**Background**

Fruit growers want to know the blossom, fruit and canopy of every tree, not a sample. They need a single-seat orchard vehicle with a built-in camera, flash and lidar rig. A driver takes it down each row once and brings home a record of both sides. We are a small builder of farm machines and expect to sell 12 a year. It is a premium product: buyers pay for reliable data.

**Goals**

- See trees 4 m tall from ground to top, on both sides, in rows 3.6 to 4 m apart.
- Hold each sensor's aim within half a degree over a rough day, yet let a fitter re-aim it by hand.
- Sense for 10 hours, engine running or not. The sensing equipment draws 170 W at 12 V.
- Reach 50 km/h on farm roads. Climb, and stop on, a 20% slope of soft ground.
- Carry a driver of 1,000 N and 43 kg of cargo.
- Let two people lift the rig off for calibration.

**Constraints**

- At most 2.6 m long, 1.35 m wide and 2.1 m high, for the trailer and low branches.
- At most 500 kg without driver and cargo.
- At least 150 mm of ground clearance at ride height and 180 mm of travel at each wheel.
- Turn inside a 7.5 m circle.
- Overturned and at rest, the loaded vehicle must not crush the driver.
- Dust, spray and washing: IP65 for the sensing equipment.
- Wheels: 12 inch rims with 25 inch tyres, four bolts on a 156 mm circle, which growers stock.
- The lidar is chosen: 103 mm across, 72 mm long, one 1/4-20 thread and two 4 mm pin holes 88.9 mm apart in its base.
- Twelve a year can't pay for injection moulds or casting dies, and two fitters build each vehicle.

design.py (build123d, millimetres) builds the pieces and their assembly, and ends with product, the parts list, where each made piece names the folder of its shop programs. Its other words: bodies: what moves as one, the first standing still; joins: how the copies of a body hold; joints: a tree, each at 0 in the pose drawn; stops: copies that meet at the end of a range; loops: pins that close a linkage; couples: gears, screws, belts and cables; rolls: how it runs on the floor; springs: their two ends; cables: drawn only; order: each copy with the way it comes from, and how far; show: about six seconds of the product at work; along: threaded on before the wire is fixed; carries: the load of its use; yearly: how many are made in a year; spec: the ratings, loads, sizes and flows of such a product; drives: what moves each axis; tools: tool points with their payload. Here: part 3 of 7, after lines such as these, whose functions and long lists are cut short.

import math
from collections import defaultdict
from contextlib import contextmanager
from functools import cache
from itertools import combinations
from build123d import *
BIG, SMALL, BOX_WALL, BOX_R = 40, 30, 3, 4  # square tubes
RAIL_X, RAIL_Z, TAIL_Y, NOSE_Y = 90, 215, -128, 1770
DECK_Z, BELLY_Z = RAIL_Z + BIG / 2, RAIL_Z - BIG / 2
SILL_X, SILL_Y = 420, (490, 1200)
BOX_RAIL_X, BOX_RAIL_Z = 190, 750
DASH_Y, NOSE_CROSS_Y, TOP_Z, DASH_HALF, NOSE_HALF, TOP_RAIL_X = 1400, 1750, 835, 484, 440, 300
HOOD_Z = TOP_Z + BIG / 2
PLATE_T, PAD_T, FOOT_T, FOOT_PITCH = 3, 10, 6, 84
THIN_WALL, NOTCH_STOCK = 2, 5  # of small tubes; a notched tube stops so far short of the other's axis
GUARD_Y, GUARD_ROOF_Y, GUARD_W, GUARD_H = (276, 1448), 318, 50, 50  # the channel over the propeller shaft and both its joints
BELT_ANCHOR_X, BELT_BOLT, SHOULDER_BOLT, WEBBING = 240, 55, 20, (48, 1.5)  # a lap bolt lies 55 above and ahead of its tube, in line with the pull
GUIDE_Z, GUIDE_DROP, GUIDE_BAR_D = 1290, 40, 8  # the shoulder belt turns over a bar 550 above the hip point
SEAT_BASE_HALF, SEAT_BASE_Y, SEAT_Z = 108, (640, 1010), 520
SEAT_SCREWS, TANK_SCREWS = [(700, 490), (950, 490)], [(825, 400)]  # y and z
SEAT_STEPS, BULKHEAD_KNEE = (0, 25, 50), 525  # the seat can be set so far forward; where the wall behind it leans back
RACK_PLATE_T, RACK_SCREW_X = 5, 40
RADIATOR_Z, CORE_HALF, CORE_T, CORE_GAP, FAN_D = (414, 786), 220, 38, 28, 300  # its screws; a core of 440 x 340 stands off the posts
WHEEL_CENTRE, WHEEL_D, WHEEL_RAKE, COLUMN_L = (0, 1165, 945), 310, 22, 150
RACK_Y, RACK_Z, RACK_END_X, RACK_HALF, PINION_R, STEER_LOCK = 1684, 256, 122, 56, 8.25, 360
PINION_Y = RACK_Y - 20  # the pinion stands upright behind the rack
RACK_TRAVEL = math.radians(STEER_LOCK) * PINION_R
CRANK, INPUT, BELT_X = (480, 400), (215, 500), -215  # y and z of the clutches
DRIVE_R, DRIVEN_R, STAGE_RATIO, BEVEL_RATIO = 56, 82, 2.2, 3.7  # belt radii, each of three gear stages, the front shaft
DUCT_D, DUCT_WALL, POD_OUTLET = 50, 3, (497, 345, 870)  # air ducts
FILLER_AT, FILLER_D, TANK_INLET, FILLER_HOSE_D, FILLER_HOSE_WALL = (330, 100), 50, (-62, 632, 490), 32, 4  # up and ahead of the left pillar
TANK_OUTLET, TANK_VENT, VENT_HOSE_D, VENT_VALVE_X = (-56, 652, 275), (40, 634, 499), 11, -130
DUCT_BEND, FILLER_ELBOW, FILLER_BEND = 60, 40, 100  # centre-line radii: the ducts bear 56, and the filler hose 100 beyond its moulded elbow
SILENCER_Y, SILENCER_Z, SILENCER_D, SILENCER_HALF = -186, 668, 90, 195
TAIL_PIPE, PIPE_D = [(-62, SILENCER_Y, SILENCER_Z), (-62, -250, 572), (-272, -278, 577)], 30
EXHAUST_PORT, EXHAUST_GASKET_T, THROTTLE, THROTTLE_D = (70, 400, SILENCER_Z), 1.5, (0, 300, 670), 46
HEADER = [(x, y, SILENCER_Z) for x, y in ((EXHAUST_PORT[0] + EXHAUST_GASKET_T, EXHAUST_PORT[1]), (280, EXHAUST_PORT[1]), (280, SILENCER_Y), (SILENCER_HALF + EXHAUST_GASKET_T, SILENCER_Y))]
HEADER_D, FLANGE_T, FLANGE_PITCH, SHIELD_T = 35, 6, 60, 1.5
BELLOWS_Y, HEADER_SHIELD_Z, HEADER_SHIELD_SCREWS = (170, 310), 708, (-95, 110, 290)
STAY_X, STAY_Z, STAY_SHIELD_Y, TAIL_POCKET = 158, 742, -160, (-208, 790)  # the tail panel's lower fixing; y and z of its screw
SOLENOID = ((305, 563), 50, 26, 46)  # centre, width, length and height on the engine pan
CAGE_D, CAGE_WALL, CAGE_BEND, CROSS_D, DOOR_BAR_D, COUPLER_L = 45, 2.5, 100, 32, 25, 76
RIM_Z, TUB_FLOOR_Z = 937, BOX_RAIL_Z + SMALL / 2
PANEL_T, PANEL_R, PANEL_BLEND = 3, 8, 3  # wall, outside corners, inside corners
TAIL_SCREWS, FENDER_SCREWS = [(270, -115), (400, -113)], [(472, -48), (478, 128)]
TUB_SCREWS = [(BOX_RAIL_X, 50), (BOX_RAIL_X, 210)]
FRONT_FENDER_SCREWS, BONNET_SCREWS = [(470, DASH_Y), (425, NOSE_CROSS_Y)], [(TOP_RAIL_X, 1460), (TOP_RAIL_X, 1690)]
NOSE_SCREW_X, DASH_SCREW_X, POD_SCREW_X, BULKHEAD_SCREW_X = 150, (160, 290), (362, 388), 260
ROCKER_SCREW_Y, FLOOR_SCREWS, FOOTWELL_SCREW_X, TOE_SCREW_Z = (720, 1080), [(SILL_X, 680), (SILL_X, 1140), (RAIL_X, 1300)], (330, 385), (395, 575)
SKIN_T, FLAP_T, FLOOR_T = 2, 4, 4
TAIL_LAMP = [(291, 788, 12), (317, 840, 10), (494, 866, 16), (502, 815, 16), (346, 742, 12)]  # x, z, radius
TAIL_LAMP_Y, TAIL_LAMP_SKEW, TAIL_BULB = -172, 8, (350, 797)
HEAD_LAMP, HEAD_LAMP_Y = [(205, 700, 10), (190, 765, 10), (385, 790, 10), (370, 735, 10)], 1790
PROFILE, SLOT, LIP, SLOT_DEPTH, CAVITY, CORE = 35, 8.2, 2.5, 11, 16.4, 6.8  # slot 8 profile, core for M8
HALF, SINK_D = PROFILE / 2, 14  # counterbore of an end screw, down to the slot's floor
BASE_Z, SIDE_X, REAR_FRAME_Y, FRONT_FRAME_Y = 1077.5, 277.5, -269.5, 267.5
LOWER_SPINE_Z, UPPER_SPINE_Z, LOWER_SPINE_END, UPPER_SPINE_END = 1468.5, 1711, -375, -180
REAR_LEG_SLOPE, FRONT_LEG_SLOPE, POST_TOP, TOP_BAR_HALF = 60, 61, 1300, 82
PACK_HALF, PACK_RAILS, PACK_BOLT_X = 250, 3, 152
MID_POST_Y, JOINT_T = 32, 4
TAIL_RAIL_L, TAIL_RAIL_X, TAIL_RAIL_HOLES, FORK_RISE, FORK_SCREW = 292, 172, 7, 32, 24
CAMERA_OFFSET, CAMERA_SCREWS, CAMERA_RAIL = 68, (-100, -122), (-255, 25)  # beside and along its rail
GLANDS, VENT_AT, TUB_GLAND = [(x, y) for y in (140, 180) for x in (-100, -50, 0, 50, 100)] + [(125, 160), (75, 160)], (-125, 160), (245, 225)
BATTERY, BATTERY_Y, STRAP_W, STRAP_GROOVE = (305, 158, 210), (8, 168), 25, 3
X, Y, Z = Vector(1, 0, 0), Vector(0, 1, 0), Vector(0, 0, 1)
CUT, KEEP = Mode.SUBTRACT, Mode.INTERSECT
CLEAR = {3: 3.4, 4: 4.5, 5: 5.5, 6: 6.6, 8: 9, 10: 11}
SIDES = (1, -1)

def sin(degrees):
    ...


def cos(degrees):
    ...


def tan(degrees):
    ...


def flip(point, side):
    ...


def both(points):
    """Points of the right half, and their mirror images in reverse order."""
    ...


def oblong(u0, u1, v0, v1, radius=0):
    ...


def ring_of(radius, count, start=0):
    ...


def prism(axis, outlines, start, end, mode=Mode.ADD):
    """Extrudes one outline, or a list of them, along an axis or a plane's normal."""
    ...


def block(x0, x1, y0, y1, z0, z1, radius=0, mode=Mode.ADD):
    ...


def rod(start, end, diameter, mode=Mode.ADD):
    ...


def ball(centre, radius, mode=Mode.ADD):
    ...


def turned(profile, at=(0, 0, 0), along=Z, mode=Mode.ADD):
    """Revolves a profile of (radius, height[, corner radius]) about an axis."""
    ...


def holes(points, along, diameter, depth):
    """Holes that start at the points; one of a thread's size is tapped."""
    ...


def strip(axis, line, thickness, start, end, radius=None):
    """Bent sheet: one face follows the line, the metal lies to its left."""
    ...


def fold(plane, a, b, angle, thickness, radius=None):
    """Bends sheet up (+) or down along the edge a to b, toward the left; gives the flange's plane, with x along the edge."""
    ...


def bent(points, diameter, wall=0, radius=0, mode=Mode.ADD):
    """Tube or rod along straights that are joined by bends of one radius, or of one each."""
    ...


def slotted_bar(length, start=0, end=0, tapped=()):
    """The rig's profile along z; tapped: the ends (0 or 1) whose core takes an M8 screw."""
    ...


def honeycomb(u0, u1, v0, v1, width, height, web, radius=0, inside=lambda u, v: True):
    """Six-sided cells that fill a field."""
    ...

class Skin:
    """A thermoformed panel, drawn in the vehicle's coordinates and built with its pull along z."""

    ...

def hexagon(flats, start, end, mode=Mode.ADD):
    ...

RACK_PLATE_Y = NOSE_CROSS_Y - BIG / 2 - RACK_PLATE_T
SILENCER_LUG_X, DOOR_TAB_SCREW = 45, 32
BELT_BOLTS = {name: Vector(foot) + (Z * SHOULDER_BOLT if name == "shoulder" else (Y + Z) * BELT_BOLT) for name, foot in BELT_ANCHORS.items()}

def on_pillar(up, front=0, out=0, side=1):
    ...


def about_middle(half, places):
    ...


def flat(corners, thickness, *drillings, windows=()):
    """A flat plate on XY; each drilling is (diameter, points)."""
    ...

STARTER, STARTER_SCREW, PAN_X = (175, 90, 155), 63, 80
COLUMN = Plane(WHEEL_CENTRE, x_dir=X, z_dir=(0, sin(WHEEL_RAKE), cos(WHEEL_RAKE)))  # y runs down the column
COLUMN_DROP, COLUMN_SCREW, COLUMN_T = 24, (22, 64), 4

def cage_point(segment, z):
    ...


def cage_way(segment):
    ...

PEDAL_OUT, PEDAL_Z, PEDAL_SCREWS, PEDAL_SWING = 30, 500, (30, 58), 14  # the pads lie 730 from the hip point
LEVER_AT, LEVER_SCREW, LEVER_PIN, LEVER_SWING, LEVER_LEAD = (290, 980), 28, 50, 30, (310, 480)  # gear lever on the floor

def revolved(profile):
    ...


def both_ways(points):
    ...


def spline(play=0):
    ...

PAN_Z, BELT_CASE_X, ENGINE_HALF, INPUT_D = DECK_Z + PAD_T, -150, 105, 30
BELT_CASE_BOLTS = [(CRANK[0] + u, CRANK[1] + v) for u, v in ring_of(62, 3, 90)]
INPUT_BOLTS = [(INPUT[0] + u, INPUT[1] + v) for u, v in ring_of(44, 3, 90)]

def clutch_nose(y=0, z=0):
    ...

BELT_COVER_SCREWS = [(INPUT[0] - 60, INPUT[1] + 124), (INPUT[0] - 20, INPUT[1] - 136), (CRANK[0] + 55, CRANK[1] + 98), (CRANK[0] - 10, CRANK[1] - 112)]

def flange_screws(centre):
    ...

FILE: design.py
def make_crankshaft():
    with BuildPart() as crank:
        rod((BELT_X + 40, 0, 0), (108, 0, 0), 35)
        rod((-40, 0, 0), (40, 0, 0), 140)
        block(-14, 14, -80, 80, -80, 80, mode=CUT)
        rod((-20, 0, 37), (20, 0, 37), 38)
        clutch_nose()
    return crank.part


def clutch(radius, rim_radius, drum):
    with BuildPart() as piece:
        turned([(0, -41), (drum, -41), (drum, -30), (rim_radius, -28), (rim_radius, -24), (radius + 12, -15.5), (radius, -15.5), (radius, 15.5), (radius + 12, 15.5), (rim_radius, 24), (rim_radius, 28), (30, 34), (30, 40), (0, 40)], along=X)
        prism("x", spline(), -41, 40, CUT)
    return piece.part


def make_drive_clutch():
    return clutch(DRIVE_R, 88, 70)


def make_driven_clutch():
    return clutch(DRIVEN_R, 112, 48)


def belt_shape(grow, start, end, mode=Mode.ADD, radii=(DRIVE_R, DRIVEN_R)):
    a, b = Vector(*CRANK), Vector(*INPUT)
    tilt = math.degrees(math.asin((radii[1] - radii[0]) / (b - a).length))
    way = (b - a).normalized()
    left, right = way.rotate(Axis.Z, 90 + tilt), way.rotate(Axis.Z, -90 - tilt)
    r, s = radii[0] + grow, radii[1] + grow
    rim_ = Wire([Edge.make_three_point_arc(a + left * r, a - way * r, a + right * r), Edge.make_line(a + right * r, b + right * s), Edge.make_three_point_arc(b + right * s, b + way * s, b + left * s), Edge.make_line(b + left * s, a + left * r)])
    extrude(Plane.YZ.offset(start) * Face(rim_), amount=end - start, dir=X, mode=mode)


def make_drive_belt():
    with BuildPart() as belt:
        belt_shape(12, -15, 15)
        belt_shape(0, -15, 15, CUT)
    return belt.part


CASE_RADII = (98, 122)
COVER_INLET, COVER_OUTLET = (BELT_X, 440, 566), [(BELT_X, 215, 590), (BELT_X, 215, 690), (BELT_X, 130, 690)]  # the drive clutch's vanes draw the air through


def make_belt_case():
    with BuildPart() as plate:
        belt_shape(4, BELT_CASE_X - 4, BELT_CASE_X, radii=CASE_RADII)
        for y, z in BELT_COVER_SCREWS:
            rod((BELT_CASE_X - 4, y, z), (BELT_CASE_X + 10, y, z), 32)
        holes([(BELT_CASE_X, *p) for p in (CRANK, INPUT)], -X, 40, 4)
        holes([(BELT_CASE_X, *p) for p in BELT_CASE_BOLTS + INPUT_BOLTS], -X, CLEAR[8], 4)
        holes([(BELT_CASE_X - 4, *p) for p in BELT_COVER_SCREWS], X, 6, 14)
    return plate.part


def make_belt_cover():
    face, seat = BELT_X - 62, BELT_CASE_X - 4
    with BuildPart() as cover:
        belt_shape(0, face, seat, radii=CASE_RADII)
        fillet(cover.faces().sort_by(Axis.X)[0].edges(), 22)
        for y, z in BELT_COVER_SCREWS:
            rod((seat - 4, y, z), (seat, y, z), 34)
        for k in range(8):
            prism("x", oblong(290 + 18 * k, 294 + 18 * k, 400 - 5 * k, 520 - 7 * k), face - 6, face + 1)
        rod(Vector(COVER_INLET) - Z * 90, COVER_INLET, DUCT_D)
        bent(COVER_OUTLET, DUCT_D + 8, 0, 40)
        holes([COVER_INLET], -Z, DUCT_D - 6, 95)
        bent(COVER_OUTLET, DUCT_D + 2, 0, 40, CUT)
        belt_shape(-3, face + 16, seat, CUT, CASE_RADII)
        belt_shape(-24, face + 3, seat, CUT, CASE_RADII)
        holes([(seat, *p) for p in BELT_COVER_SCREWS], -X, CLEAR[6], 4)
    return cover.part


def make_silencer():
    top, back = BOX_RAIL_Z - SILENCER_Z, TAIL_Y - SILENCER_Y
    outlet = (Vector(TAIL_PIPE[1]) - Vector(TAIL_PIPE[0])).normalized()
    with BuildPart() as silencer:
        turned([(0, -SILENCER_HALF), (SILENCER_D / 2, -SILENCER_HALF, 12), (SILENCER_D / 2, SILENCER_HALF, 5), (0, SILENCER_HALF)], along=X)
        for side in SIDES:
            strip("x", [(20, 30), (back - 3, top - 18), (back - 3, top + 11)][::-1], 3, side * SILENCER_LUG_X - 14, side * SILENCER_LUG_X + 14)
        turned([(0, 3 - SILENCER_HALF), (SILENCER_D / 2 - 2, 3 - SILENCER_HALF, 10), (SILENCER_D / 2 - 2, SILENCER_HALF - 22), (0, SILENCER_HALF - 22)], along=X, mode=CUT)
        holes([(SILENCER_HALF, 0, 0)], -X, HEADER_D - 4, 30)
        holes(flange_screws((SILENCER_HALF, 0, 0)), -X, 8, 16)
        holes([(TAIL_PIPE[0][0], 0, 0)], outlet, PIPE_D, 60)
        holes([(side * SILENCER_LUG_X, back, top) for side in SIDES], -Y, CLEAR[6], 3)
    return silencer.part


def make_heat_shield():
    """Wraps the silencer's top and back with air on both sides; its pierced lower edge shows under the tail."""
    back, top = SILENCER_Y - SILENCER_D / 2 - 6, STAY_Z - SHIELD_T
    with BuildPart() as shield:
        strip("x", [(back, SILENCER_Z - 16), (back, SILENCER_Z + 27), (back + 34, top), (TAIL_Y - 9, top)], SHIELD_T, -205, 205)
        prism("y", both([(130, SILENCER_Z - 16, 6), (205, SILENCER_Z + 20), (205, STAY_Z + 1)]), back - 5, TAIL_Y, KEEP)
        holes([(34 * k - 119, back, SILENCER_Z) for k in range(8)], -Y, 12, SHIELD_T)
        holes([(side * STAY_X, STAY_SHIELD_Y, top) for side in SIDES], Z, CLEAR[6], SHIELD_T)
    return shield.part


def make_header_shield():
    """A roof over the exhaust pipe, under the cargo tub; its tail turns down ahead of the tail panel"""
    roof, wall = Plane.XY.offset(HEADER_SHIELD_Z), BOX_RAIL_X + SMALL / 2
    inner, outer, (rear, front) = wall + 2 * SKIN_T, 362, (-214, 325)
    with BuildPart() as shield:
        prism(roof, [(inner, front), (inner, TAIL_Y + 8), (inner + 6, TAIL_Y), (inner + 6, rear), (outer - 20, rear), (outer, rear + 30, 10), (outer, front, 10)], 0, SKIN_T)
        prism(fold(roof, (inner, TAIL_Y + 8), (inner, front), 90, SKIN_T), [(0, 0), (front - TAIL_Y - 8, 0), (front - TAIL_Y - 8, 50, 6), (0, 50, 6)], 0, SKIN_T)
        prism(fold(roof, (outer - 20, rear), (inner + 6, rear), -90, SKIN_T), [(0, 0), (outer - inner - 26, 0), (outer - inner - 26, 32, 6), (0, 32, 6)], 0, SKIN_T)
        holes([(wall, y, BOX_RAIL_Z) for y in HEADER_SHIELD_SCREWS], X, CLEAR[6], SKIN_T)
    return shield.part


def from_start(points):
    return [Vector(p) - Vector(points[0]) for p in points]


def pipe(points, diameter):
    with BuildPart() as tube:
        bent(from_start(points), diameter, THIN_WALL, 1.6 * diameter)
    return tube.part


def make_tail_pipe():
    return pipe(TAIL_PIPE, PIPE_D)


HEADER_FRONT, HEADER_REAR = [*HEADER[:2], (HEADER[1][0], BELLOWS_Y[1] - 10, SILENCER_Z)], [(HEADER[1][0], BELLOWS_Y[0] + 10, SILENCER_Z), *HEADER[2:]]


def make_exhaust_header():
    return pipe(HEADER_FRONT, HEADER_D)


def make_exhaust_link_pipe():
    return pipe(HEADER_REAR, HEADER_D)


def make_exhaust_bellows():
    """Takes up the pipe's growth and the engine's movement; its folds lie under a braid"""
    length, socket = BELLOWS_Y[1] - BELLOWS_Y[0], HEADER_D / 2 + 0.1
    end = [(socket + 3, 22), (socket - 2, 18), (socket - 2, 10), (socket, 10), (socket, 0), (socket + 2, 0), (socket + 2, 14), (25, 20), (25, 30), (24, 30)]
    return revolved(end + [(r, length - z) for r, z in end[::-1]])


def flange_plate(thickness, bore):
    return flat(both_ways([(-42, 9, 8), (0, 28, 24), (42, 9, 8)]), thickness, (bore, [(0, 0)]), (CLEAR[8], [(side * FLANGE_PITCH / 2, 0) for side in SIDES]))


def make_exhaust_flange():
    return flange_plate(FLANGE_T, HEADER_D + 0.2)


def make_exhaust_gasket():
    return flange_plate(EXHAUST_GASKET_T, HEADER_D - 3)


AIR_BOX, DUCT_CREST = Vector(0, 238, THROTTLE[2]), Vector(125, 320, 805)  # the inlet points up between the tub and the cross tube
AIR_WAY = (DUCT_CREST - AIR_BOX).normalized()
AIR_INLET = AIR_BOX + AIR_WAY * 96
POD_DROP = [Vector(POD_OUTLET) + Z * 20, Vector(POD_OUTLET) - Z * 35, (470, 250, 775)]


def make_air_filter():
    """A closed air box round the filter; z = 0 on the throttle body's mouth"""
    neck, frame = THROTTLE_D / 2, Plane(THROTTLE, x_dir=X, z_dir=-Y)
    room = [(0, 112), (51, 112), (51, 15), (neck - 3, 11), (neck - 3, 0), (neck, 0), (neck, -12), (0, -12)]
    root, mouth = frame.to_local_coords(AIR_BOX), frame.to_local_coords(AIR_INLET)
    with BuildPart() as box:
        turned([(0, -12), (neck + 4, -12), (neck + 4, 8), (54, 12, 4), (54, 115, 6), (0, 115)])
        rod(root, mouth, DUCT_D)
        rod(root, mouth, DUCT_D - 6, CUT)
        turned(room, mode=CUT)
    return box.part


def hose(points, bore, wall, radius):
    with BuildPart() as piece:
        bent(points, bore + 2 * wall, wall, radius)
    return piece.part


def hose_clip(diameter):
    """A band with its worm housing on +x"""
    radius = diameter / 2
    with BuildPart() as clip:
        turned(oblong(radius, radius + 0.8, -4.5, 4.5))
        rod((radius + 4.5, -10, 0), (radius + 4.5, 10, 0), 8)
    return clip.part


def make_duct_clip():
    return hose_clip(DUCT_D + 2 * DUCT_WALL)


def make_filler_clip():
    return hose_clip(FILLER_HOSE_D + 2 * FILLER_HOSE_WALL)


def make_engine_air_duct():
    return hose([*POD_DROP, DUCT_CREST + X * 175, DUCT_CREST, AIR_INLET - AIR_WAY * 20], DUCT_D, DUCT_WALL, DUCT_BEND)


def make_clutch_air_duct():
    inlet = Vector(COVER_INLET)
    return hose([*[flip(p, -1) for p in POD_DROP], (-345, 305, 710), inlet + Z * 110, inlet - Z * 20], DUCT_D, DUCT_WALL, DUCT_BEND)


TANK_HALF, TANK_Y = 84, (652, 998)  # 7 clear of the seat's rivet nuts
INLET_L, VALVE_NIPPLE = 40, Vector(-26, 13, 40)
FILLER = Plane(on_pillar(*FILLER_AT, BIG / 2 + FLAP_T, -1), x_dir=Y, z_dir=-X)


def make_fuel_tank():
    half, (y, z) = SEAT_BASE_HALF - 4 - PLATE_T, TANK_SCREWS[0]
    saddle_, roof = GUARD_W / 2 + 3, BELLY_Z + GUARD_H + 3
    breather = [Vector(TANK_VENT), Vector(TANK_VENT) + Y * 30, Vector(0, sum(TANK_Y) / 2, SEAT_Z - 14)]  # it breathes from under the middle of its roof
    with BuildPart() as room:
        prism("x", oblong(TANK_Y[0] + 3, TANK_Y[1] - 3, DECK_Z + 3, SEAT_Z - 8, 7), 3 - TANK_HALF, TANK_HALF - 3)
        block(-saddle_ - 3, saddle_ + 3, *TANK_Y, DECK_Z, roof + 3, mode=CUT)
    with BuildPart() as tank:
        prism("x", oblong(*TANK_Y, DECK_Z, SEAT_Z - 5, 10), -TANK_HALF, TANK_HALF)
        block(-saddle_, saddle_, *TANK_Y, DECK_Z, roof, mode=CUT)
        rod((-half, y, z), (half, y, z), 30)
        add(room.part, mode=CUT)
        rod(TANK_INLET, Vector(TANK_INLET) + Y * INLET_L, FILLER_HOSE_D)
        bent(breather, 8, 0, 20)
        holes([TANK_INLET], Y, FILLER_HOSE_D - 5, INLET_L)
        bent(breather, 6, 0, 20, CUT)
        for side in SIDES:
            holes([(side * half, y, z)], X * -side, 6, 11)
    return tank.part


def make_inlet_flap():
    """Sprung shut on the inlet's inner end, it lets fuel in and none back; its spring is left off"""
    return revolved(oblong(0, FILLER_HOSE_D / 2, 0, 2))


def make_roll_over_valve():
    """Upright in the breather hose, 240 above the tank; its ball shuts at 45 degrees of tilt. Its inside is left off"""
    half = VALVE_NIPPLE.Z
    with BuildPart() as valve:
        prism("y", oblong(VALVE_NIPPLE.X - 10, 11, -11, 11, 4), 0, 3)
        turned([(2.5, -half), (4, -half), (4, 16 - half), (12, 20 - half), (12, half - 20), (4, half - 16), (4, half), (2.5, half)], (VALVE_NIPPLE.X, VALVE_NIPPLE.Y, 0))
        holes([(0, 0, 0)], Y, CLEAR[6], 3)
    return valve.part


def make_fuel_filler():
    """Outside the cab, with its lip 60 above the tank's top; z points out of the side panel"""
    mouth, way = Vector(0, -8, 20), Vector(0, -1, 1).normalized()
    with BuildPart() as filler:
        turned([(0, -38), (FILLER_HOSE_D / 2, -38), (FILLER_HOSE_D / 2, -18), (FILLER_D / 2, -14), (FILLER_D / 2, 0), (31, 0), (31, 3), (25, 5), (25, 14), (0, 14)])
        ball((0, 0, 14), 24)
        turned([(0, 0), (23, 0), (23, 18), (29, 18), (29, 34, 4), (0, 34)], mouth, way)
        holes([(0, 0, -38)], Z, FILLER_HOSE_D - 5, 56)
        rod((0, 0, 12), mouth + way * 18, FILLER_HOSE_D - 6, CUT)
    return filler.part


def make_filler_nut():
    with BuildPart() as nut:
        hexagon(58, 0, 8)
        holes([(0, 0, 0)], Z, FILLER_D, 8)
    return nut.part


def make_filler_hose():
    (x, y, z), end = TANK_INLET, FILLER.offset(-20).origin
    elbow = Vector(x, y - 24, z)
    reach = math.sqrt(((elbow.Y - end.Y) / cos(60)) ** 2 - (elbow.Y - end.Y) ** 2 - (end.Z - z) ** 2)
    return hose([(x, y + 17, z), elbow, (x - reach, end.Y, end.Z), end], FILLER_HOSE_D, FILLER_HOSE_WALL, (FILLER_ELBOW, FILLER_BEND))


CORE_Z, CORE_BACK = (RADIATOR_Z[0] + 16, RADIATOR_Z[1] - 16), -CORE_GAP - CORE_T
RADIATOR_Y = NOSE_CROSS_Y - BIG / 2
RADIATOR_NECK, FAN_BACK = Vector(-190, -CORE_GAP - CORE_T / 2, CORE_Z[1] + 18), CORE_BACK - 62
HOSE_X, HOSE_Z = 185, (CORE_Z[1] - 30, CORE_Z[0] + 30)  # hot water in at the top right, out at the bottom left
BOTTLE_NECK = Vector(-190, CORE_BACK - 25, CORE_Z[1] - 16)


def make_radiator_cap():
    with BuildPart() as cap:
        turned([(0, 0), (21, 0), (21, 9, 3), (0, 11)], RADIATOR_NECK)
    return cap.part


def make_overflow_bottle():
    (x, y, top), low = BOTTLE_NECK, CORE_Z[0] + 150
    with BuildPart() as bottle:
        block(x - 28, x + 28, y - 25, CORE_BACK, low, top - 14, 8)
        rod((x, y, top - 14), BOTTLE_NECK, 30)
        block(x - 26, x + 26, y - 23, CORE_BACK - 2, low + 2, top - 16, 6, CUT)
    return bottle.part


def make_radiator():
    """y = 0 on the back of the nose posts; the fan draws the air through"""
    (low, high), middle = CORE_Z, sum(CORE_Z) / 2
    with BuildPart() as radiator:
        block(-CORE_HALF, CORE_HALF, CORE_BACK, -CORE_GAP, low, high, 6)
        for side in SIDES:
            for screw, edge, way in zip(RADIATOR_Z, CORE_Z, (-1, 1)):
                strip("x", [(0, screw + way * 12), (0, edge - way * 8), (-CORE_GAP - 2, edge - way * 8)][::-way], 4, side * RAIL_X - 14, side * RAIL_X + 14)
        turned([(0, CORE_BACK), (FAN_D / 2 + 4, CORE_BACK), (FAN_D / 2 + 4, CORE_BACK - 26), (FAN_D / 2, CORE_BACK - 26), (FAN_D / 2, CORE_BACK - 4), (50, CORE_BACK - 4), (50, FAN_BACK, 8), (0, FAN_BACK)], (0, 0, middle), Y)
        for angle in range(0, 360, 40):
            blade = Plane((0, CORE_BACK - 14, middle), x_dir=X.rotate(Axis.Y, angle), z_dir=Y.rotate(Axis((0, 0, 0), X.rotate(Axis.Y, angle)), 20))
            prism(blade, [(42, -12), (FAN_D / 2 - 6, -24, 6), (FAN_D / 2 - 6, 24, 6), (42, 12)], -1, 1)
        rod(RADIATOR_NECK - Z * 20, RADIATOR_NECK, 30)
        for side, z in zip(SIDES, HOSE_Z):
            rod((side * HOSE_X, CORE_BACK - 24, z), (side * HOSE_X, CORE_BACK + 2, z), 20)
        prism("y", [oblong(30 - CORE_HALF, CORE_HALF - 30, z, z + 5) for z in range(low + 22, high - 20, 12)], -CORE_GAP - 4, -CORE_GAP + 1, CUT)
        holes([(side * RAIL_X, 0, z) for side in SIDES for z in RADIATOR_Z], -Y, CLEAR[6], 4)
    return radiator.part


def battery(length, width, height, groove):
    with BuildPart() as piece:
        block(-length / 2, length / 2, -width / 2, width / 2, 0, height, 8)
        prism("z", groove, height - STRAP_GROOVE, height, CUT)
        for side in SIDES:
            turned([(0, 0), (16, 0), (16, 6), (9, 6), (8, 22), (0, 22)], (side * (length / 2 - 32), 0, height))
    return piece.part


def strap_line(width, height, screw):
    """The underside of a steel strap over a battery."""
    half = width / 2 + 2.2
    return both([(-screw - 10, 0), (-half, 0), (-half, height - STRAP_GROOVE)])


def hold_down(width, height, screw):
    with BuildPart() as strap:
        strip("x", strap_line(width, height, screw), SKIN_T, -STRAP_W / 2, STRAP_W / 2)
        holes([(0, side * screw, 0) for side in SIDES], Z, CLEAR[6], SKIN_T)
    return strap.part


def make_starter_battery():
    return battery(*STARTER, oblong(-STRAP_W / 2 - 0.2, STRAP_W / 2 + 0.2, -STARTER[1], STARTER[1]))


def make_starter_solenoid():
    return flanged_unit(*SOLENOID[1:], screw=5, ports=4)


def make_starter_battery_strap():
    return hold_down(*STARTER[1:], STARTER_SCREW)


# ======================================================================== steering, seat, controls and lamps

JOINT_CENTRE = COLUMN.from_local_coords((0, COLUMN_L, 0))
SHAFT_SLOPE = (WHEEL_RAKE + 90) / 2  # both joints bend alike, so the pinion turns as evenly as the wheel
PINION_CENTRE = Vector(0, PINION_Y, RACK_Z)
LOWER_SHAFT = Plane(JOINT_CENTRE, x_dir=X, z_dir=(0, cos(SHAFT_SLOPE), -sin(SHAFT_SLOPE)))
LOWER_SHAFT_L = (PINION_Y - JOINT_CENTRE.Y) / cos(SHAFT_SLOPE)
LOWER_JOINT = LOWER_SHAFT.offset(LOWER_SHAFT_L).origin
YOKE_SCREW = (14, 42)  # beside and along a yoke's hub


def make_steering_wheel():
    with BuildPart() as wheel:
        with Locations(Plane.XZ):
            Torus(WHEEL_D / 2, 14)
        turned([(0, -4), (44, -4, 10), (36, 24), (0, 24)], along=Y)
        for angle in (-12, 192, 270):
            way, across = Vector(cos(angle), sin(angle)), Vector(-sin(angle), cos(angle))
            prism("y", [tuple(way * r + across * w)[:2] for r, w in ((20, -26), (WHEEL_D / 2, -15), (WHEEL_D / 2, 15), (20, 26))], -2, 8)
        prism("y", ring_of(9.3, 6), 4, 24, CUT)
        holes([(0, -4, 0)], Y, CLEAR[8], 10)
    return wheel.part


def make_steering_column():
    with BuildPart() as column:
        rod((0, 28, 0), (0, 96, 0), 30)
        block(-31, 31, 44, 84, -COLUMN_DROP, 6 - COLUMN_DROP, 4)
        block(-10, 10, 44, 84, -COLUMN_DROP, 0)
        rod((0, 28, 0), (0, 96, 0), 20.1, CUT)
        holes([(side * COLUMN_SCREW[0], COLUMN_SCREW[1], -COLUMN_DROP) for side in SIDES], Z, CLEAR[6], 6)
    return column.part


def make_steering_shaft():
    with BuildPart() as shaft:
        turned([(0, 24), (13, 24), (13, 27.9), (10, 27.9), (10, 96.1), (13, 96.1), (13, 100), (0, 100)], along=Y)
        prism("y", ring_of(9.2, 6), 5, 120)
        holes([(0, 5, 0)], Y, 8, 18)
    return shaft.part


def yoke(pins):
    """A universal joint's fork about the origin, its hub toward +z."""
    across = Z.cross(pins)
    for side in SIDES:
        prism(Plane((0, 0, 0), x_dir=across, z_dir=pins), [(-8, 34), (-8, -8, 8), (8, -8, 8), (8, 34)], side * 15, side * 20)
    prism(Plane((0, 0, 0), x_dir=across, z_dir=pins), oblong(-8, 8, 26, 34), -20, 20)
    rod((0, 0, 28), (0, 0, 50), 26)
    rod(pins * -21, pins * 21, 8.1, CUT)


def make_upper_yoke():
    """A screw draws its slit hub onto the shaft's hexagon."""
    x, z = YOKE_SCREW
    with BuildPart() as piece:
        yoke(X)
        block(0, x + 7, -10, 10, z - 7, 50, 2)
        prism("z", ring_of(9.23, 6), 29, 50, CUT)
        block(0, x + 7, -0.75, 0.75, z - 7, 50, mode=CUT)
        holes([(x, -10, z)], Y, 6, 20)
        holes([(x, -10, z)], Y, CLEAR[6], 10)
    return piece.part


def make_lower_yoke():
    return make_upper_yoke()


def make_joint_cross():
    with BuildPart() as cross:
        rod((-20, 0, 0), (20, 0, 0), 8)
        rod((0, -20, 0), (0, 20, 0), 8)
        rod((-14.9, 0, 0), (14.9, 0, 0), 10)
        rod((0, -14.9, 0), (0, 14.9, 0), 10)
        ball((0, 0, 0), 9)
    return cross.part


def make_lower_steering_shaft():
    with BuildPart() as shaft:
        yoke(Y)
        rod((0, 0, 40), (0, 0, LOWER_SHAFT_L / 2), 16)
        mirror(about=Plane.XY.offset(LOWER_SHAFT_L / 2))
    return shaft.part


def make_steering_pinion():
    hub = LOWER_JOINT.Z - RACK_Z - 50
    with BuildPart() as pinion:
        turned([(0, -24), (PINION_R - 0.2, -24), (PINION_R - 0.2, 36.1), (12, 36.1), (12, hub - 2), (0, hub - 2)])
        prism("z", ring_of(9.2, 6), hub - 2, hub + 20)
    return pinion.part


def make_rack_housing():
    centre, way, foot = PINION_CENTRE - Vector(0, RACK_Y, RACK_Z), -Z, RACK_PLATE_Y - RACK_Y
    with BuildPart() as housing:
        rod((-RACK_HALF, 0, 0), (RACK_HALF, 0, 0), 38)
        rod(centre - way * 36, centre + way * 30, 36)
        prism("y", oblong(-RACK_SCREW_X - 14, RACK_SCREW_X + 14, -14, 14, 10), 0, foot)
        rod((-80, 0, 0), (80, 0, 0), 22.1, CUT)
        rod(centre - way * 40, centre + way * 25, 2 * PINION_R - 0.3, CUT)
        holes([(side * RACK_SCREW_X, foot, 0) for side in SIDES], -Y, 8, 20)
    return housing.part


def make_steering_rack():
    with BuildPart() as rack:
        rod((-RACK_END_X, 0, 0), (RACK_END_X, 0, 0), 22)
        for side in SIDES:
            block(side * (RACK_HALF + RACK_TRAVEL), side * (RACK_END_X + 12), -11, 13, -12, 12)
        holes([(side * RACK_END_X, -11, 0) for side in SIDES], Y, 10, 24)
    return rack.part


def make_seat():
    """From the top of the seat base; y as in the vehicle. It stands at its rearmost setting, with the hip point at y 705, z 695."""
    half = SEAT_BASE_HALF - 4
    with BuildPart() as seat:
        prism("x", [(632, 0), (1000, 0, 10), (1030, 110, 45), (600, 80, 60), (468, 520, 200), (432, 660, 35), (366, 640, 30), (418, 400, 100), (560, 96, 30)], -170, 170)
        for side in SIDES:
            prism("x", [(630, 10, 10), (990, 10, 20), (1015, 140, 50), (690, 150, 60), (590, 330, 120), (488, 540, 40), (398, 510, 30), (423, 400, 100), (565, 96, 30)], side * 165, side * 235)
        fillet([e for side in (0, -1) for e in seat.faces().sort_by(Axis.X)[side].outer_wire().edges()], 9)
        for side in SIDES:
            prism("x", oblong(634, 980, -45, 10, 10), side * half, side * (half + 3))
        holes([(-half - 3, y - ahead, z - SEAT_Z) for y, z in SEAT_SCREWS for ahead in SEAT_STEPS], X, CLEAR[6], 2 * half + 6)
    return seat.part


SPOOL, SPOOL_AHEAD, BELT_EYE, WEBBING_Z = (44, 23.5), 24, (13.5, 32), 6  # height and radius of the roll; the end's pin, ahead of and above its bolt; the webbing's edge
SPOOL_CENTRE = BELT_BOLTS["shoulder"] + Vector(-PAD_T - WEBBING_Z - WEBBING[0] / 2, SPOOL_AHEAD, SPOOL[0])
GUIDE_BOLT = Vector(SPOOL_CENTRE.X, cage_point(0, GUIDE_Z).Y + PAD_T / 2, GUIDE_Z)
GUIDE_BAR = Vector(SPOOL_CENTRE.X, SPOOL_CENTRE.Y + SPOOL[1] + 0.5 + GUIDE_BAR_D / 2, GUIDE_Z - GUIDE_DROP)

# The belt's three fittings lie on the outer faces of their anchors: z = 0 there, y is up, and the bolt lies at the origin.
def make_belt_retractor():
    """The webbing leaves upward, for its guide."""
    (up, radius), start, end = SPOOL, WEBBING_Z - 0.5, WEBBING_Z + WEBBING[0] + 0.5
    with BuildPart() as retractor:
        prism("z", oblong(-16, 16, -16, 40, 14), 0, 3)
        prism("z", oblong(-SPOOL_AHEAD - 30, 30 - SPOOL_AHEAD, 16, 72, 14), 0, WEBBING[0] + 10)
        turned(oblong(8, radius + 2, start, end), (-SPOOL_AHEAD, up, 0), mode=CUT)
        block(-SPOOL_AHEAD - radius - 2, 3 - SPOOL_AHEAD - radius, up, 80, start, end, mode=CUT)
        holes([(0, 0, 0)], Z, CLEAR[10], 3)
    return retractor.part


def make_guide_lug():
    """On the inside of the left rear hoop; x and y are the vehicle's x and z, from its bolt"""
    lean = math.degrees(math.atan2(-cage_way(0).X, cage_way(0).Z))
    root = [(CAGE_D / 2 / cos(lean) - cage_point(0, GUIDE_Z + up).X - GUIDE_BOLT.X, up) for up in (45, -35)]
    return flat([*root, (18, -16, 14), (18, 22, 16)], PAD_T, (10, [(0, 0)]))


def make_belt_guide():
    """The loop that turns the shoulder belt, from its bolt"""
    bar_, half = GUIDE_BAR - GUIDE_BOLT, WEBBING[0] / 2 + 1
    with BuildPart() as guide:
        prism("y", both([(half + 3, bar_.Z - 9), (half + 3, bar_.Z + 14, 8), (14, 16, 12)]), 0, 3)
        for side in SIDES:
            prism("x", [(0, bar_.Z - 9), (bar_.Y + 9, bar_.Z - 9, 8), (bar_.Y + 9, bar_.Z + 9, 8), (0, bar_.Z + 9)], side * half, side * (half + 3))
        rod(bar_ - X * (half + 1), bar_ + X * (half + 1), GUIDE_BAR_D - 0.04)
        holes([(0, 0, 0)], Y, CLEAR[10], 3)
    return guide.part


def make_belt_end():
    with BuildPart() as end:
        prism("z", oblong(-20, 16, -16, 40, 8), 0, 3)
        turned([(0, 0), (3, 0), (3, WEBBING[0] + 7), (6, WEBBING[0] + 7), (6, WEBBING[0] + 10), (0, WEBBING[0] + 10)], (-BELT_EYE[0], BELT_EYE[1], 0))
        holes([(0, 0, 0)], Z, CLEAR[10], 3)
    return end.part


def make_belt_buckle():
    with BuildPart() as buckle:
        prism("z", [(-20, -14, 12), (14, -20, 12), (84, 310), (56, 316)], 0, 3)
        prism("z", [(44, 304, 6), (92, 294, 6), (108, 370, 8), (60, 380, 8)], 0, 26)
        holes([(0, 0, 0)], Z, CLEAR[10], 3)
    return buckle.part


def make_belt_webbing():
    """Unbuckled, from its roll up over the guide and down beside the seat to a sewn loop; its tongue is left off"""
    (width, thickness), radius = WEBBING, GUIDE_BAR_D / 2
    roll = SPOOL_CENTRE + X * (width / 2)
    pin = Vector(roll.X, BELT_BOLTS["lap"].Y + BELT_EYE[0], BELT_BOLTS["lap"].Z + BELT_EYE[1])
    knee = Vector(GUIDE_BAR.X, pin.Y + 3.5, 560)
    fall = (knee - GUIDE_BAR).get_angle(-Z) - math.degrees(math.asin(radius / (knee - GUIDE_BAR).length))
    line = [(GUIDE_BAR.Y - radius, roll.Z), (GUIDE_BAR.Y - radius, GUIDE_BAR.Z + radius / tan(fall / 2)), (knee.Y, knee.Z), (knee.Y, pin.Z)]
    with BuildPart() as webbing:
        strip("x", line, thickness, roll.X - width, roll.X, radius)
        turned(oblong(8, SPOOL[1], 0, width), roll, -X)
        turned(oblong(3, 3 + thickness, 0, width), pin, -X)
    return webbing.part


def pedal_housing():
    """y = 0 on the toe board; the pedal hangs from a pin at z = 0, and its peg runs in a curved slot."""
    block(-18, 18, -48, 0, -36, 72, 4)
    block(-6.2, 6.2, -50, -4, -40, 16, mode=CUT)
    rod((-18, -30, 0), (18, -30, 0), 8)
    with BuildSketch(Plane.YZ.offset(-18)) as slot:
        SlotArc(Edge.make_three_point_arc(*[(-30 + 24 * sin(a), -24 * cos(a)) for a in (0, PEDAL_SWING / 2, PEDAL_SWING)]), 6.04)
    extrude(slot.sketch, amount=36, mode=CUT)
    holes([(0, 0, z) for z in PEDAL_SCREWS], -Y, 6, 16)


def make_pedal_box():
    with BuildPart() as box:
        pedal_housing()
    return box.part


RESERVOIR = Vector(0, -88, 132)


def make_brake_pedal_box():
    """The tandem master cylinder leans back from it, under its reservoir"""
    with BuildPart() as box:
        pedal_housing()
        rod((0, -32, 62), RESERVOIR + Z * 10, 28)
        turned([(0, 0), (22, 0), (22, 38), (17, 38), (17, 48, 2), (0, 48)], RESERVOIR)
    return box.part


def make_brake_pedal():
    return make_pedal()


def make_pedal():
    with BuildPart() as pedal:
        prism("x", [(-40, 10, 9), (-20, 10, 9), (-22, -32), (-36, -120, 20), (-112, -166), (-122, -152), (-50, -108, 10), (-40, -32)], -6, 6)
        prism(Plane((0, -118, -145), x_dir=X, z_dir=(0, -sin(40), cos(40))), oblong(-30, 30, -35, 35, 6), -10, 0)  # the pad slopes with the sole
        rod((-17, -30, -24), (17, -30, -24), 6)
        rod((-18, -30, 0), (18, -30, 0), 8.1, CUT)
    return pedal.part


def make_gear_lever_base():
    """The lever's peg runs in a curved slot, from high through low, neutral and reverse to park."""
    with BuildPart() as base:
        block(-18, 18, -40, 40, 0, LEVER_PIN + 16, 4)
        block(-6.2, 6.2, -34, 34, 14, LEVER_PIN + 16, mode=CUT)
        rod((-18, 0, LEVER_PIN), (18, 0, LEVER_PIN), 8)
        with BuildSketch(Plane.YZ.offset(-18)) as slot:
            SlotArc(Edge.make_three_point_arc(*[(24 * sin(a), LEVER_PIN - 24 * cos(a)) for a in (-LEVER_SWING / 2, 0, LEVER_SWING / 2)]), 6.04)
        extrude(slot.sketch, amount=36, mode=CUT)
        holes([(0, side * LEVER_SCREW, 0) for side in SIDES], Z, 6, 11)
    return base.part


def make_gear_lever():
    frame = Plane((0, 0, LEVER_PIN), x_dir=X, z_dir=(0, sin(LEVER_SWING / 2), cos(LEVER_SWING / 2)))
    along = lambda s, x=0: frame.from_local_coords((x, 0, s))
    with BuildPart() as lever:
        prism(frame, oblong(-6, 6, -10, 10, 2), -31, 60)
        turned([(0, 60), (6, 60), (6, 300), (12, 304), (19, 350, 14), (0, 352)], frame.origin, frame.z_dir)
        rod(along(-24, -17), along(-24, 17), 6)
        rod(along(0, -18), along(0, 18), 8.1, CUT)
    return lever.part


def lamp(corners, screws, depth, flutes=(), bulb=None):
    with BuildPart() as piece:
        prism("z", corners, 0, depth)
        fillet(piece.faces().sort_by(Axis.Z)[-1].edges(), 7)
        if flutes:
            prism("z", [oblong(x - 0.75, x + 0.75, 700, 900) for x in flutes], depth - 0.8, depth, CUT)
        if bulb:  # the stepped, round lens over it
            for radius, rise in ((34, 1), (24, 2), (13, 3)):
                rod((*bulb, depth - 1), (*bulb, depth + rise), 2 * radius)
        holes([(*p, 0) for p in screws], Z, 5, 11)
    return piece.part


def tail_lamp(side):
    return lamp([(side * (x - 400), z, r) for x, z, r in TAIL_LAMP], [(side * (x - 400), z) for x, z in TAIL_LAMP_SCREWS], 24, [side * x for x in range(4, 81, 19)], (side * (TAIL_BULB[0] - 400), TAIL_BULB[1]))


def make_right_tail_lamp():
    return tail_lamp(1)


def make_left_tail_lamp():
    return tail_lamp(-1)


def head_lamp(side):
    return lamp([(-side * x, z, r) for x, z, r in HEAD_LAMP], [(-side * x, z) for x, z in HEAD_LAMP_SCREWS], 30)


def make_right_head_lamp():
    return head_lamp(1)


def make_left_head_lamp():
    return head_lamp(-1)


def make_display():
    with BuildPart() as display:
        prism("z", oblong(-50, 50, -26, 18, 8), 0, 14)
        prism("z", oblong(-42, 42, -20, 12, 3), 13, 14, CUT)
        holes([(side * DISPLAY_PITCH / 2, 0, 0) for side in SIDES], Z, 5, 11)
    return display.part


def switch_barrel():
    turned([(0, -22), (9.9, -22), (9.9, -4.5), (10.4, -PLATE_T), (9.9, -PLATE_T), (9.9, 0), (13, 0), (12, 5), (0, 5)])


def make_key_switch():
    with BuildPart() as switch:
        switch_barrel()
        prism("x", [(-4, 4), (4, 4), (4, 10), (11, 12, 3), (11, 32, 6), (-11, 32, 6), (-11, 12, 3), (-4, 10)], -2, 2)
    return switch.part


def make_key_tag():
    with BuildPart() as tag:
        prism("z", [(-3, -11), (3, -11), (12, -22, 4), (12, -66, 6), (-12, -66, 6), (-12, -22, 4)], 20, 23)
    return tag.part


def make_dash_switch():
    with BuildPart() as switch:
        switch_barrel()
        block(-2, 2, -8, 8, 5, 16, 1)
    return switch.part


# ======================================================================== body panels


def lamp_plane(side=1):
    """The floor of a tail lamp's pocket: x to the right along it, y up."""
    return Plane((side * 400, TAIL_LAMP_Y + 10, 0), x_dir=(cos(TAIL_LAMP_SKEW), side * sin(TAIL_LAMP_SKEW), 0), z_dir=(side * sin(TAIL_LAMP_SKEW), -cos(TAIL_LAMP_SKEW), 0))


def on_lamp(x, z, out=0):
    return lamp_plane().from_local_coords((x - 400, z, out))


TAIL_LAMP_SCREWS, TAIL_LAMP_LEAD = [(335, 800), (465, 832)], (395, 812)
HEAD_LAMP_SCREWS, HEAD_LAMP_LEAD = [(225, 738), (350, 760)], (285, 748)


@cache
def tail_skin():
    skin = Skin((0, -200, 820), (0, -cos(20), sin(20)), X, foot=-166)  # the lowest corner is cut square
    top = RIM_Z + PANEL_T
    middle = skin.raised(both([(235, -60, 885), (235, -196, 885), (240, -226, 838), (262, -234, 690), (330, -60, 690)]))
    brow = skin.raised(both([(128, -170, 892), (126, -212, 880), (130, -234, 834), (142, -170, 834)]))
    skin.raised(both([(126, -250, 824), (114, -262, 778), (134, -222, 828), (122, -222, 745), (118, -256, 770)]))
    grille = skin.raised(both([(96, -262, 760), (218, -247, 764), (294, -243, 700), (92, -278, 704), (90, -272, 684), (290, -238, 682), (235, -200, 768), (325, -200, 700)]))
    for pair in ((middle, brow), (middle, grille), (brow, grille)):
        skin.blend(*pair)
    for side in SIDES:
        corner = [(225, -40, top), (225, -142, top), (474, -128, top), (478, -40, top), (228, -192, 892), (504, -164, 892), (203, -230, 840), (514, -184, 870), (212, -246, 786), (314, -240, 696), (528, -178, 798), (570, 10, 806), (520, 10, 898), (150, -40, 862), (140, -60, 786)]
        wing = skin.raised([flip(c, side) for c in corner])
        for other in (middle, grille):
            skin.blend(other, wing)
    skin.sunk(both([(78, -254, 752), (82, -267, 712)]), 30)
    for side in SIDES:
        skin.sunk([flip(p, side) for p in ((108, -252, 753), (214, -240, 757), (268, -237, 712), (104, -266, 711))], 30)
        skin.sunk([flip(on_lamp(x, z), side) for x, z in ((284, 786), (313, 844), (497, 871), (507, 812), (345, 735))], 18)
        skin.sunk([(side * x, TAIL_POCKET[0], z) for x, z in ((138, 778), (138, 802), (176, 802), (182, 778))], 22)
        skin.drill([(side * STAY_X, *TAIL_POCKET)], Y, CLEAR[6])
        skin.drill([(side * x, y, top) for x, y in TAIL_SCREWS], -Z, CLEAR[5])
        skin.drill([flip(on_lamp(*p), side) for p in TAIL_LAMP_SCREWS], flip(tuple(-lamp_plane().z_dir), side), CLEAR[5])
        skin.drill([flip(on_lamp(*TAIL_LAMP_LEAD), side)], flip(tuple(-lamp_plane().z_dir), side), 12)
    skin.trim(both([(88, -274, 692), (282, -242, 692), (316, -240, 699), (526, -178, 801), (562, -10, 810), (504, -84, 903), (474, -90, top), (226, -102, top), (176, -112, 885)]))
    low, high = skin.local((0, -267, 712)).Y, skin.local((0, -254, 754)).Y
    for u0, u1, inside in ((-74, 76, lambda u, v: True), (110, 268, lambda u, v: u < 268 - 1.25 * (v - low))):
        cells = honeycomb(u0, u1, low - (u0 > 0) * 4, high - (u0 > 0) * 2, 24, 9, 3, 3.1, inside)
        skin.windows += cells + [[(-u, v, r) for u, v, r in cell] for cell in cells if u0 > 0]
    vents = skin.local((0, -190, 886)).Y
    skin.windows += [oblong(u - 22, u + 22, vents - 4, vents + 4, 3.1) for u in (-81, -27, 27, 81)]  # along the top of the brow
    return skin


@cache
def tub_skin():
    skin = Skin((0, 80, RIM_Z), -Z, X, radius=10)
    under = RIM_Z - PANEL_T
    rim = skin.raised(both([(600, -250, under), (600, 400, under), (650, -300, RIM_Z + 90), (650, 450, RIM_Z + 90)]))
    well = skin.raised(both([(338, -82, TUB_FLOOR_Z), (338, 258, TUB_FLOOR_Z), (428, -98, under), (428, 274, under)]))
    skin.blend(well, rim)
    skin.blend(well, skin.raised(both([(194, -200, 876), (194, 0, 876), (250, -220, under), (250, 20, under)])))
    for side in SIDES:
        skin.raised([flip(c, side) for c in ((380, 25, 890), (380, 72, 890), (600, 25, 890), (600, 72, 890), (370, -8, under), (370, 102, under), (610, -8, under), (610, 102, under))])
        skin.drill([(side * x, y, under) for x, y in TAIL_SCREWS + FENDER_SCREWS], Z, CLEAR[5])
        skin.drill([(side * x, y, TUB_FLOOR_Z) for x, y in TUB_SCREWS], Z, CLEAR[6])
        skin.drill([(side * 300, y, TUB_FLOOR_Z) for y in (-50, 230)], Z, 10)  # drains
    skin.drill([(*TUB_GLAND, TUB_FLOOR_Z)], Z, 16.5)
    skin.drill([(*p, TUB_FLOOR_Z) for unit in TUB_UNITS.values() for p in unit_screws(unit)], Z, CLEAR[5])
    skin.trim(both([(434, -122, under), (480, -66, under), (500, -10, under), (514, 25, under), (514, 72, under), (500, 105, under), (490, 283, under)]))
    return skin


@cache
def rear_fender_skin(side):
    skin = Skin((550, 200, 850), (cos(35), 0, sin(35)), Y, side, foot=-106)  # the lowest corner is cut square
    top = RIM_Z + PANEL_T
    skin.raised([(430, -90, top), (494, -90, top), (524, 20, top), (528, 160, top), (430, 160, top), (512, -100, 900), (552, 20, 892), (562, 375, 876), (582, 20, 846), (588, 335, 822), (582, 5, 800), (588, 330, 755), (560, 450, 796), (556, 500, 638), (562, 385, 655), (470, 400, 880), (480, 520, 640)])
    skin.trim([(458, -80, top), (497, -82, top), (513, -86, 903), (580, 2, 808), (588, 321, 760), (562, 392, 667), (556, 492, 643), (560, 446, 794), (560, 372, 875), (549, 186, 900), (527, 152, top), (462, 150, top), (462, 106, top), (524, 104, top), (549, 76, 902), (547, 24, 905), (512, -18, top), (458, -24, top)])
    skin.drill([(x, y, top) for x, y in FENDER_SCREWS], -Z, CLEAR[5])
    return skin


@cache
def front_fender_skin(side):
    skin = Skin((520, 1420, 780), (0.62, -0.33, 0.7), (0.33, 0.62, 0), side, 7, foot=-138)  # the lowest corner is cut square
    top = HOOD_Z + PANEL_T
    arch = skin.raised([(370, 1290, top), (492, 1310, top), (530, 1440, top), (512, 1640, top), (450, 1810, top), (370, 1810, top), (370, 1208, 815), (486, 1200, 765), (370, 1183, 600), (480, 1174, 520), (546, 1192, 520), (553, 1222, 705), (572, 1454, 768), (552, 1620, 768), (484, 1815, 780)])
    skin.blend(arch, skin.bump([(474, 1158, 520), (536, 1166, 520), (492, 1182, 738), (542, 1196, 716), (496, 1290, top - 4), (520, 1320, top - 12)]))
    skin.blend(arch, skin.bump([(505, 1420, 896), (525, 1420, 896), (515, 1500, 896), (498, 1500, 896), (496, 1392, top), (532, 1396, top - 6), (528, 1550, top - 6), (490, 1550, top)]))
    skin.blend(arch, skin.bump([(478, 1625, 886), (494, 1625, 886), (474, 1695, 882), (460, 1695, 882), (466, 1595, top), (510, 1595, top - 6), (478, 1725, top - 6), (452, 1725, top)]))
    skin.trim([(388, 1212, 815), (378, 1185, 620), (474, 1160, 539), (547, 1196, 537), (555, 1250, 690), (571, 1454, 773), (551, 1612, 774), (487, 1800, 786), (452, 1795, top), (408, 1790, top), (408, 1715, top), (459, 1560, top), (459, 1335, top), (392, 1300, top)])
    skin.drill([(x, y, top) for x, y in FRONT_FENDER_SCREWS], -Z, CLEAR[6])
    return skin


@cache
def bonnet_skin():
    skin = Skin((0, 1600, HOOD_Z), Z, X)
    top = HOOD_Z + PANEL_T
    skin.raised(both([(600, 1300, top), (600, 1860, top), (650, 1250, top - 60), (650, 1920, top - 60)]))
    skin.raised(both([(400, 1500, 890), (350, 1720, 882), (215, 1765, 880), (215, 1440, 892), (440, 1470, top - 2), (388, 1745, top - 2), (230, 1792, top - 2), (230, 1400, top - 2)]))
    skin.raised(both([(75, 1400, 1000), (70, 1450, 990), (190, 1400, 955), (290, 1400, 915), (120, 1580, 885), (270, 1490, 885), (330, 1400, 885), (330, 1340, 860), (80, 1340, 985)]))
    for side in SIDES:
        for x, y in BONNET_SCREWS:
            skin.sunk([(side * x + u, y + v, top) for u, v in ring_of(16, 4, 45)], 45)
        for x in (45, 135, 225):  # channels of the front rack
            skin.sunk([(side * x + u, y, 872) for u, y in ((-20, 1630), (20, 1630), (20, 1730), (-20, 1730))], 30)
        skin.drill([(side * x, y, top) for x, y in BONNET_SCREWS], -Z, CLEAR[6])
    skin.trim(both([(451, 1432, top), (451, 1558, top), (404, 1713, top), (404, 1786, top), (230, 1800, top)]))
    return skin


@cache
def nose_skin():
    skin = Skin((0, NOSE_Y, 700), Y, X)
    face = NOSE_Y + PANEL_T
    skin.raised(both([(600, face, 300), (600, face, 950), (650, face - 60, 250), (650, face - 60, 1000)]))
    skin.raised(both([(150, 1850, 775), (165, 1862, 680), (120, 1840, 500), (420, 1812, 795), (395, 1818, 705), (215, 1815, 560), (150, face - 2, 822), (455, face - 2, 822), (440, face - 2, 670), (190, face - 2, 440)]))
    for side in SIDES:
        skin.sunk([(side * x, HEAD_LAMP_Y, z) for x, z in ((200, 693), (182, 769), (392, 796), (374, 730))], 25)
        skin.drill([(side * NOSE_SCREW_X, face, TOP_Z)], -Y, CLEAR[6])
        skin.drill([(side * x, HEAD_LAMP_Y, z) for x, z in HEAD_LAMP_SCREWS], -Y, CLEAR[5])
        skin.drill([(side * HEAD_LAMP_LEAD[0], HEAD_LAMP_Y, HEAD_LAMP_LEAD[1])], -Y, 12)
    skin.trim(both([(175, face, 445), (290, face, 625), (420, face, 685), (446, face, 790), (440, face, 850)]))
    slots = [(6, 124, z) for z in range(516, 770, 30)] + [(150, 180 + (z - 546) * 0.8, z) for z in range(576, 680, 30)]  # the grille opens 0.065 m2
    skin.windows = [oblong(side * u0, side * u1, skin.local((0, 0, z)).Y - 11.5, skin.local((0, 0, z)).Y + 11.5, 6.5) for u0, u1, z in slots for side in SIDES]
    return skin


DASH_FACE_Y, DISPLAY_Y, DISPLAY_Z, DISPLAY_PITCH = DASH_Y - BIG / 2, 1338, 962, 80
SWITCHES = [(215, 872), (250, 872)]


@cache
def dash_skin():
    skin = Skin((0, 1340, 880), (0, -cos(20), sin(20)), X, foot=-72)  # the lowest corner is cut square
    floor = DASH_FACE_Y - PANEL_T
    skin.raised(both([(335, 1345, 918), (165, 1335, 962), (165, 1440, 962), (335, 1440, 905), (350, 1325, 890), (345, 1315, 760), (150, 1305, 760), (385, 1440, 740)]))
    skin.raised(both([(72, 1322, 1006), (72, 1440, 1006), (122, 1305, 965), (140, 1440, 965), (100, 1275, 880), (85, 1275, 770), (135, 1440, 740)]))
    skin.sunk(both([(58, DISPLAY_Y, 928), (66, DISPLAY_Y, 960), (50, DISPLAY_Y, 986)]), 14)
    for side in SIDES:
        skin.sunk([(side * x, floor, z) for x, z in ((142, 765), (142, 900), (308, 886), (308, 765))], 12)
        skin.drill([(side * x, floor, TOP_Z) for x in DASH_SCREW_X], Y, CLEAR[6])
        skin.drill([(side * x, floor, z) for x, z in SWITCHES], Y, 22)
        skin.drill([(side * DISPLAY_PITCH / 2, DISPLAY_Y, DISPLAY_Z)], Y, CLEAR[5])
    skin.drill([(0, DISPLAY_Y, DISPLAY_Z)], Y, 12)
    skin.trim(both([(48, 1286, 922), (48, 1275, 780), (336, 1316, 780), (338, 1332, 900), (322, 1394, 912), (165, 1418, 962), (140, 1418, 964), (72, 1424, 1006)]))
    return skin


@cache
def rocker_skin(side):
    skin = Skin((450, 880, 300), (cos(40), 0, sin(40)), Y, side, foot=-71)  # the lowest corner is cut square
    face = SILL_X + BIG / 2 + PANEL_T
    skin.raised([(face, 500, 120), (face, 1300, 120), (face, 500, 300), (face, 1300, 300), (380, 500, 320), (380, 1300, 320)])
    skin.raised([(370, 560, 365), (448, 560, 365), (448, 1260, 335), (370, 1260, 335), (466, 560, 335), (466, 1260, 305), (464, 560, 290), (464, 1260, 290), (face - 4, 560, 262), (face - 4, 1260, 262)])
    skin.raised([(370, 560, 480), (425, 560, 480), (425, 720, 470), (370, 720, 470), (451, 560, 440), (451, 740, 430), (451, 560, 330), (451, 860, 330), (370, 870, 335), (face - 8, 560, 290), (face - 8, 860, 290)])
    skin.trim([(face, 630, 198), (face, 1192, 198), (390, 1192, 338), (390, 850, 354), (390, 722, 470), (390, 630, 476)])
    skin.drill([(face, y, RAIL_Z) for y in ROCKER_SCREW_Y], -X, CLEAR[6])
    return skin


def formed(skin):
    with BuildPart() as panel:
        skin.build()
    return panel.part


def make_tail_panel():
    return formed(tail_skin())


def make_cargo_tub():
    return formed(tub_skin())


def make_right_rear_fender():
    return formed(rear_fender_skin(1))


def make_left_rear_fender():
    return formed(rear_fender_skin(-1))


def make_right_front_fender():
    return formed(front_fender_skin(1))


def make_left_front_fender():
    return formed(front_fender_skin(-1))


def make_bonnet():
    return formed(bonnet_skin())


def make_nose_panel():
    return formed(nose_skin())


def make_dash_panel():
    return formed(dash_skin())


def make_right_rocker():
    return formed(rocker_skin(1))


def make_left_rocker():
    return formed(rocker_skin(-1))


# ======================================================================== the rig's frame: slotted profile and joining plates

BASE_TOP, SPINE_UNDER = BASE_Z + HALF, LOWER_SPINE_Z - HALF
REAR_FACE, FRONT_FACE = REAR_FRAME_Y + HALF, FRONT_FRAME_Y + HALF  # the faces that carry the joining plates
PACK_Y = [REAR_FRAME_Y - PROFILE * (k + 1) for k in range(PACK_RAILS)]
REAR_LEG_L = (SPINE_UNDER - BASE_TOP) / sin(REAR_LEG_SLOPE)
REAR_FOOT_X = REAR_LEG_L * cos(REAR_LEG_SLOPE)
FRONT_LEG_L = (UPPER_SPINE_Z - HALF - POST_TOP) / sin(FRONT_LEG_SLOPE)
SIDE_RAIL_Y = (REAR_FRAME_Y - HALF, FRONT_FRAME_Y - HALF)


def rear_leg_x(z):
    return REAR_FOOT_X - (z - BASE_TOP) / tan(REAR_LEG_SLOPE)


def front_leg_x(z):
    return SIDE_X - (z - POST_TOP) / tan(FRONT_LEG_SLOPE)


CROSS_BAR_HALF = front_leg_x(LOWER_SPINE_Z) - HALF / sin(FRONT_LEG_SLOPE)


def bar(length, start=0, end=0, tapped=(), across=(), diameter=CLEAR[8], sunk=()):
    """A length of profile; across: holes along its y; sunk: (face, place) of each counterbored hole."""
    with BuildPart() as piece:
        slotted_bar(length, start, end, tapped)
        if across:
            holes([(0, -HALF, s) for s in across], Y, diameter, PROFILE)
        for face, s in sunk:
            holes([face * HALF + Z * s], -face, diameter, PROFILE)
            holes([face * HALF + Z * s], -face, SINK_D, SLOT_DEPTH)
    return piece.part


def make_side_rail():
    return bar(SIDE_RAIL_Y[1] - SIDE_RAIL_Y[0], tapped=[1], sunk=[(Y, HALF)])


def make_base_rear_rail():
    return bar(2 * (SIDE_X - HALF), tapped=[0, 1], across=about_middle(SIDE_X - HALF, [PACK_BOLT_X]))


def make_base_front_rail():
    return bar(2 * (SIDE_X - HALF), tapped=[0, 1])


def make_pack_rail():
    return bar(2 * PACK_HALF, across=about_middle(PACK_HALF, [PACK_BOLT_X]))


FRONT_RAIL_Z = BASE_Z + PROFILE + 15


def front_post(side):
    return bar(POST_TOP - BASE_Z + HALF, sunk=[(Y, HALF), (X * side, FRONT_RAIL_Z - BASE_Z + HALF)])


def make_right_front_post():
    return front_post(1)


def make_left_front_post():
    return front_post(-1)


def make_left_rear_leg():
    return bar(REAR_LEG_L, 90 - REAR_LEG_SLOPE, 90 - REAR_LEG_SLOPE)


def make_right_rear_leg():
    return bar(REAR_LEG_L - HALF / sin(REAR_LEG_SLOPE) / (2 * cos(REAR_LEG_SLOPE)), REAR_LEG_SLOPE - 90, 2 * REAR_LEG_SLOPE - 90)


def make_front_leg():
    return bar(FRONT_LEG_L, 90 - FRONT_LEG_SLOPE, 90 - FRONT_LEG_SLOPE)


def make_cross_bar():
    return bar(2 * CROSS_BAR_HALF, 90 - FRONT_LEG_SLOPE, FRONT_LEG_SLOPE - 90, sunk=[(-Y, CROSS_BAR_HALF)])


def make_top_bar():
    return bar(2 * TOP_BAR_HALF, across=[TOP_BAR_HALF])


def spine(end, face):
    return bar(FRONT_FRAME_Y - HALF - end, tapped=[1], sunk=[(face, MID_POST_Y - end)])


def make_lower_spine():
    return spine(LOWER_SPINE_END, -X)


def make_upper_spine():
    return spine(UPPER_SPINE_END, X)


def make_spine_post():
    return bar(UPPER_SPINE_Z - LOWER_SPINE_Z - PROFILE, tapped=[0, 1])


def make_tail_rail():
    return bar(TAIL_RAIL_L, across=[TAIL_RAIL_L * (k + 0.5) / TAIL_RAIL_HOLES for k in range(TAIL_RAIL_HOLES)], diameter=6)


def make_camera_rail():
    return bar(CAMERA_RAIL[1] - CAMERA_RAIL[0], diameter=CLEAR[6], sunk=[(Y, s - CAMERA_RAIL[0]) for s in CAMERA_SCREWS])


def make_slot_nut():
    """Hammer nut for slot 8; z = 0 is the profile's face and y runs along the slot."""
    with BuildPart() as nut:
        turned([(3, -0.5), (3.9, -0.5), (3.9, -LIP), (7.9, -LIP), (7.9, -LIP - 4.6), (3, -LIP - 4.6)])
        block(-10, 10, -3.9, 3.9, -10, 0, mode=KEEP)
    return nut.part
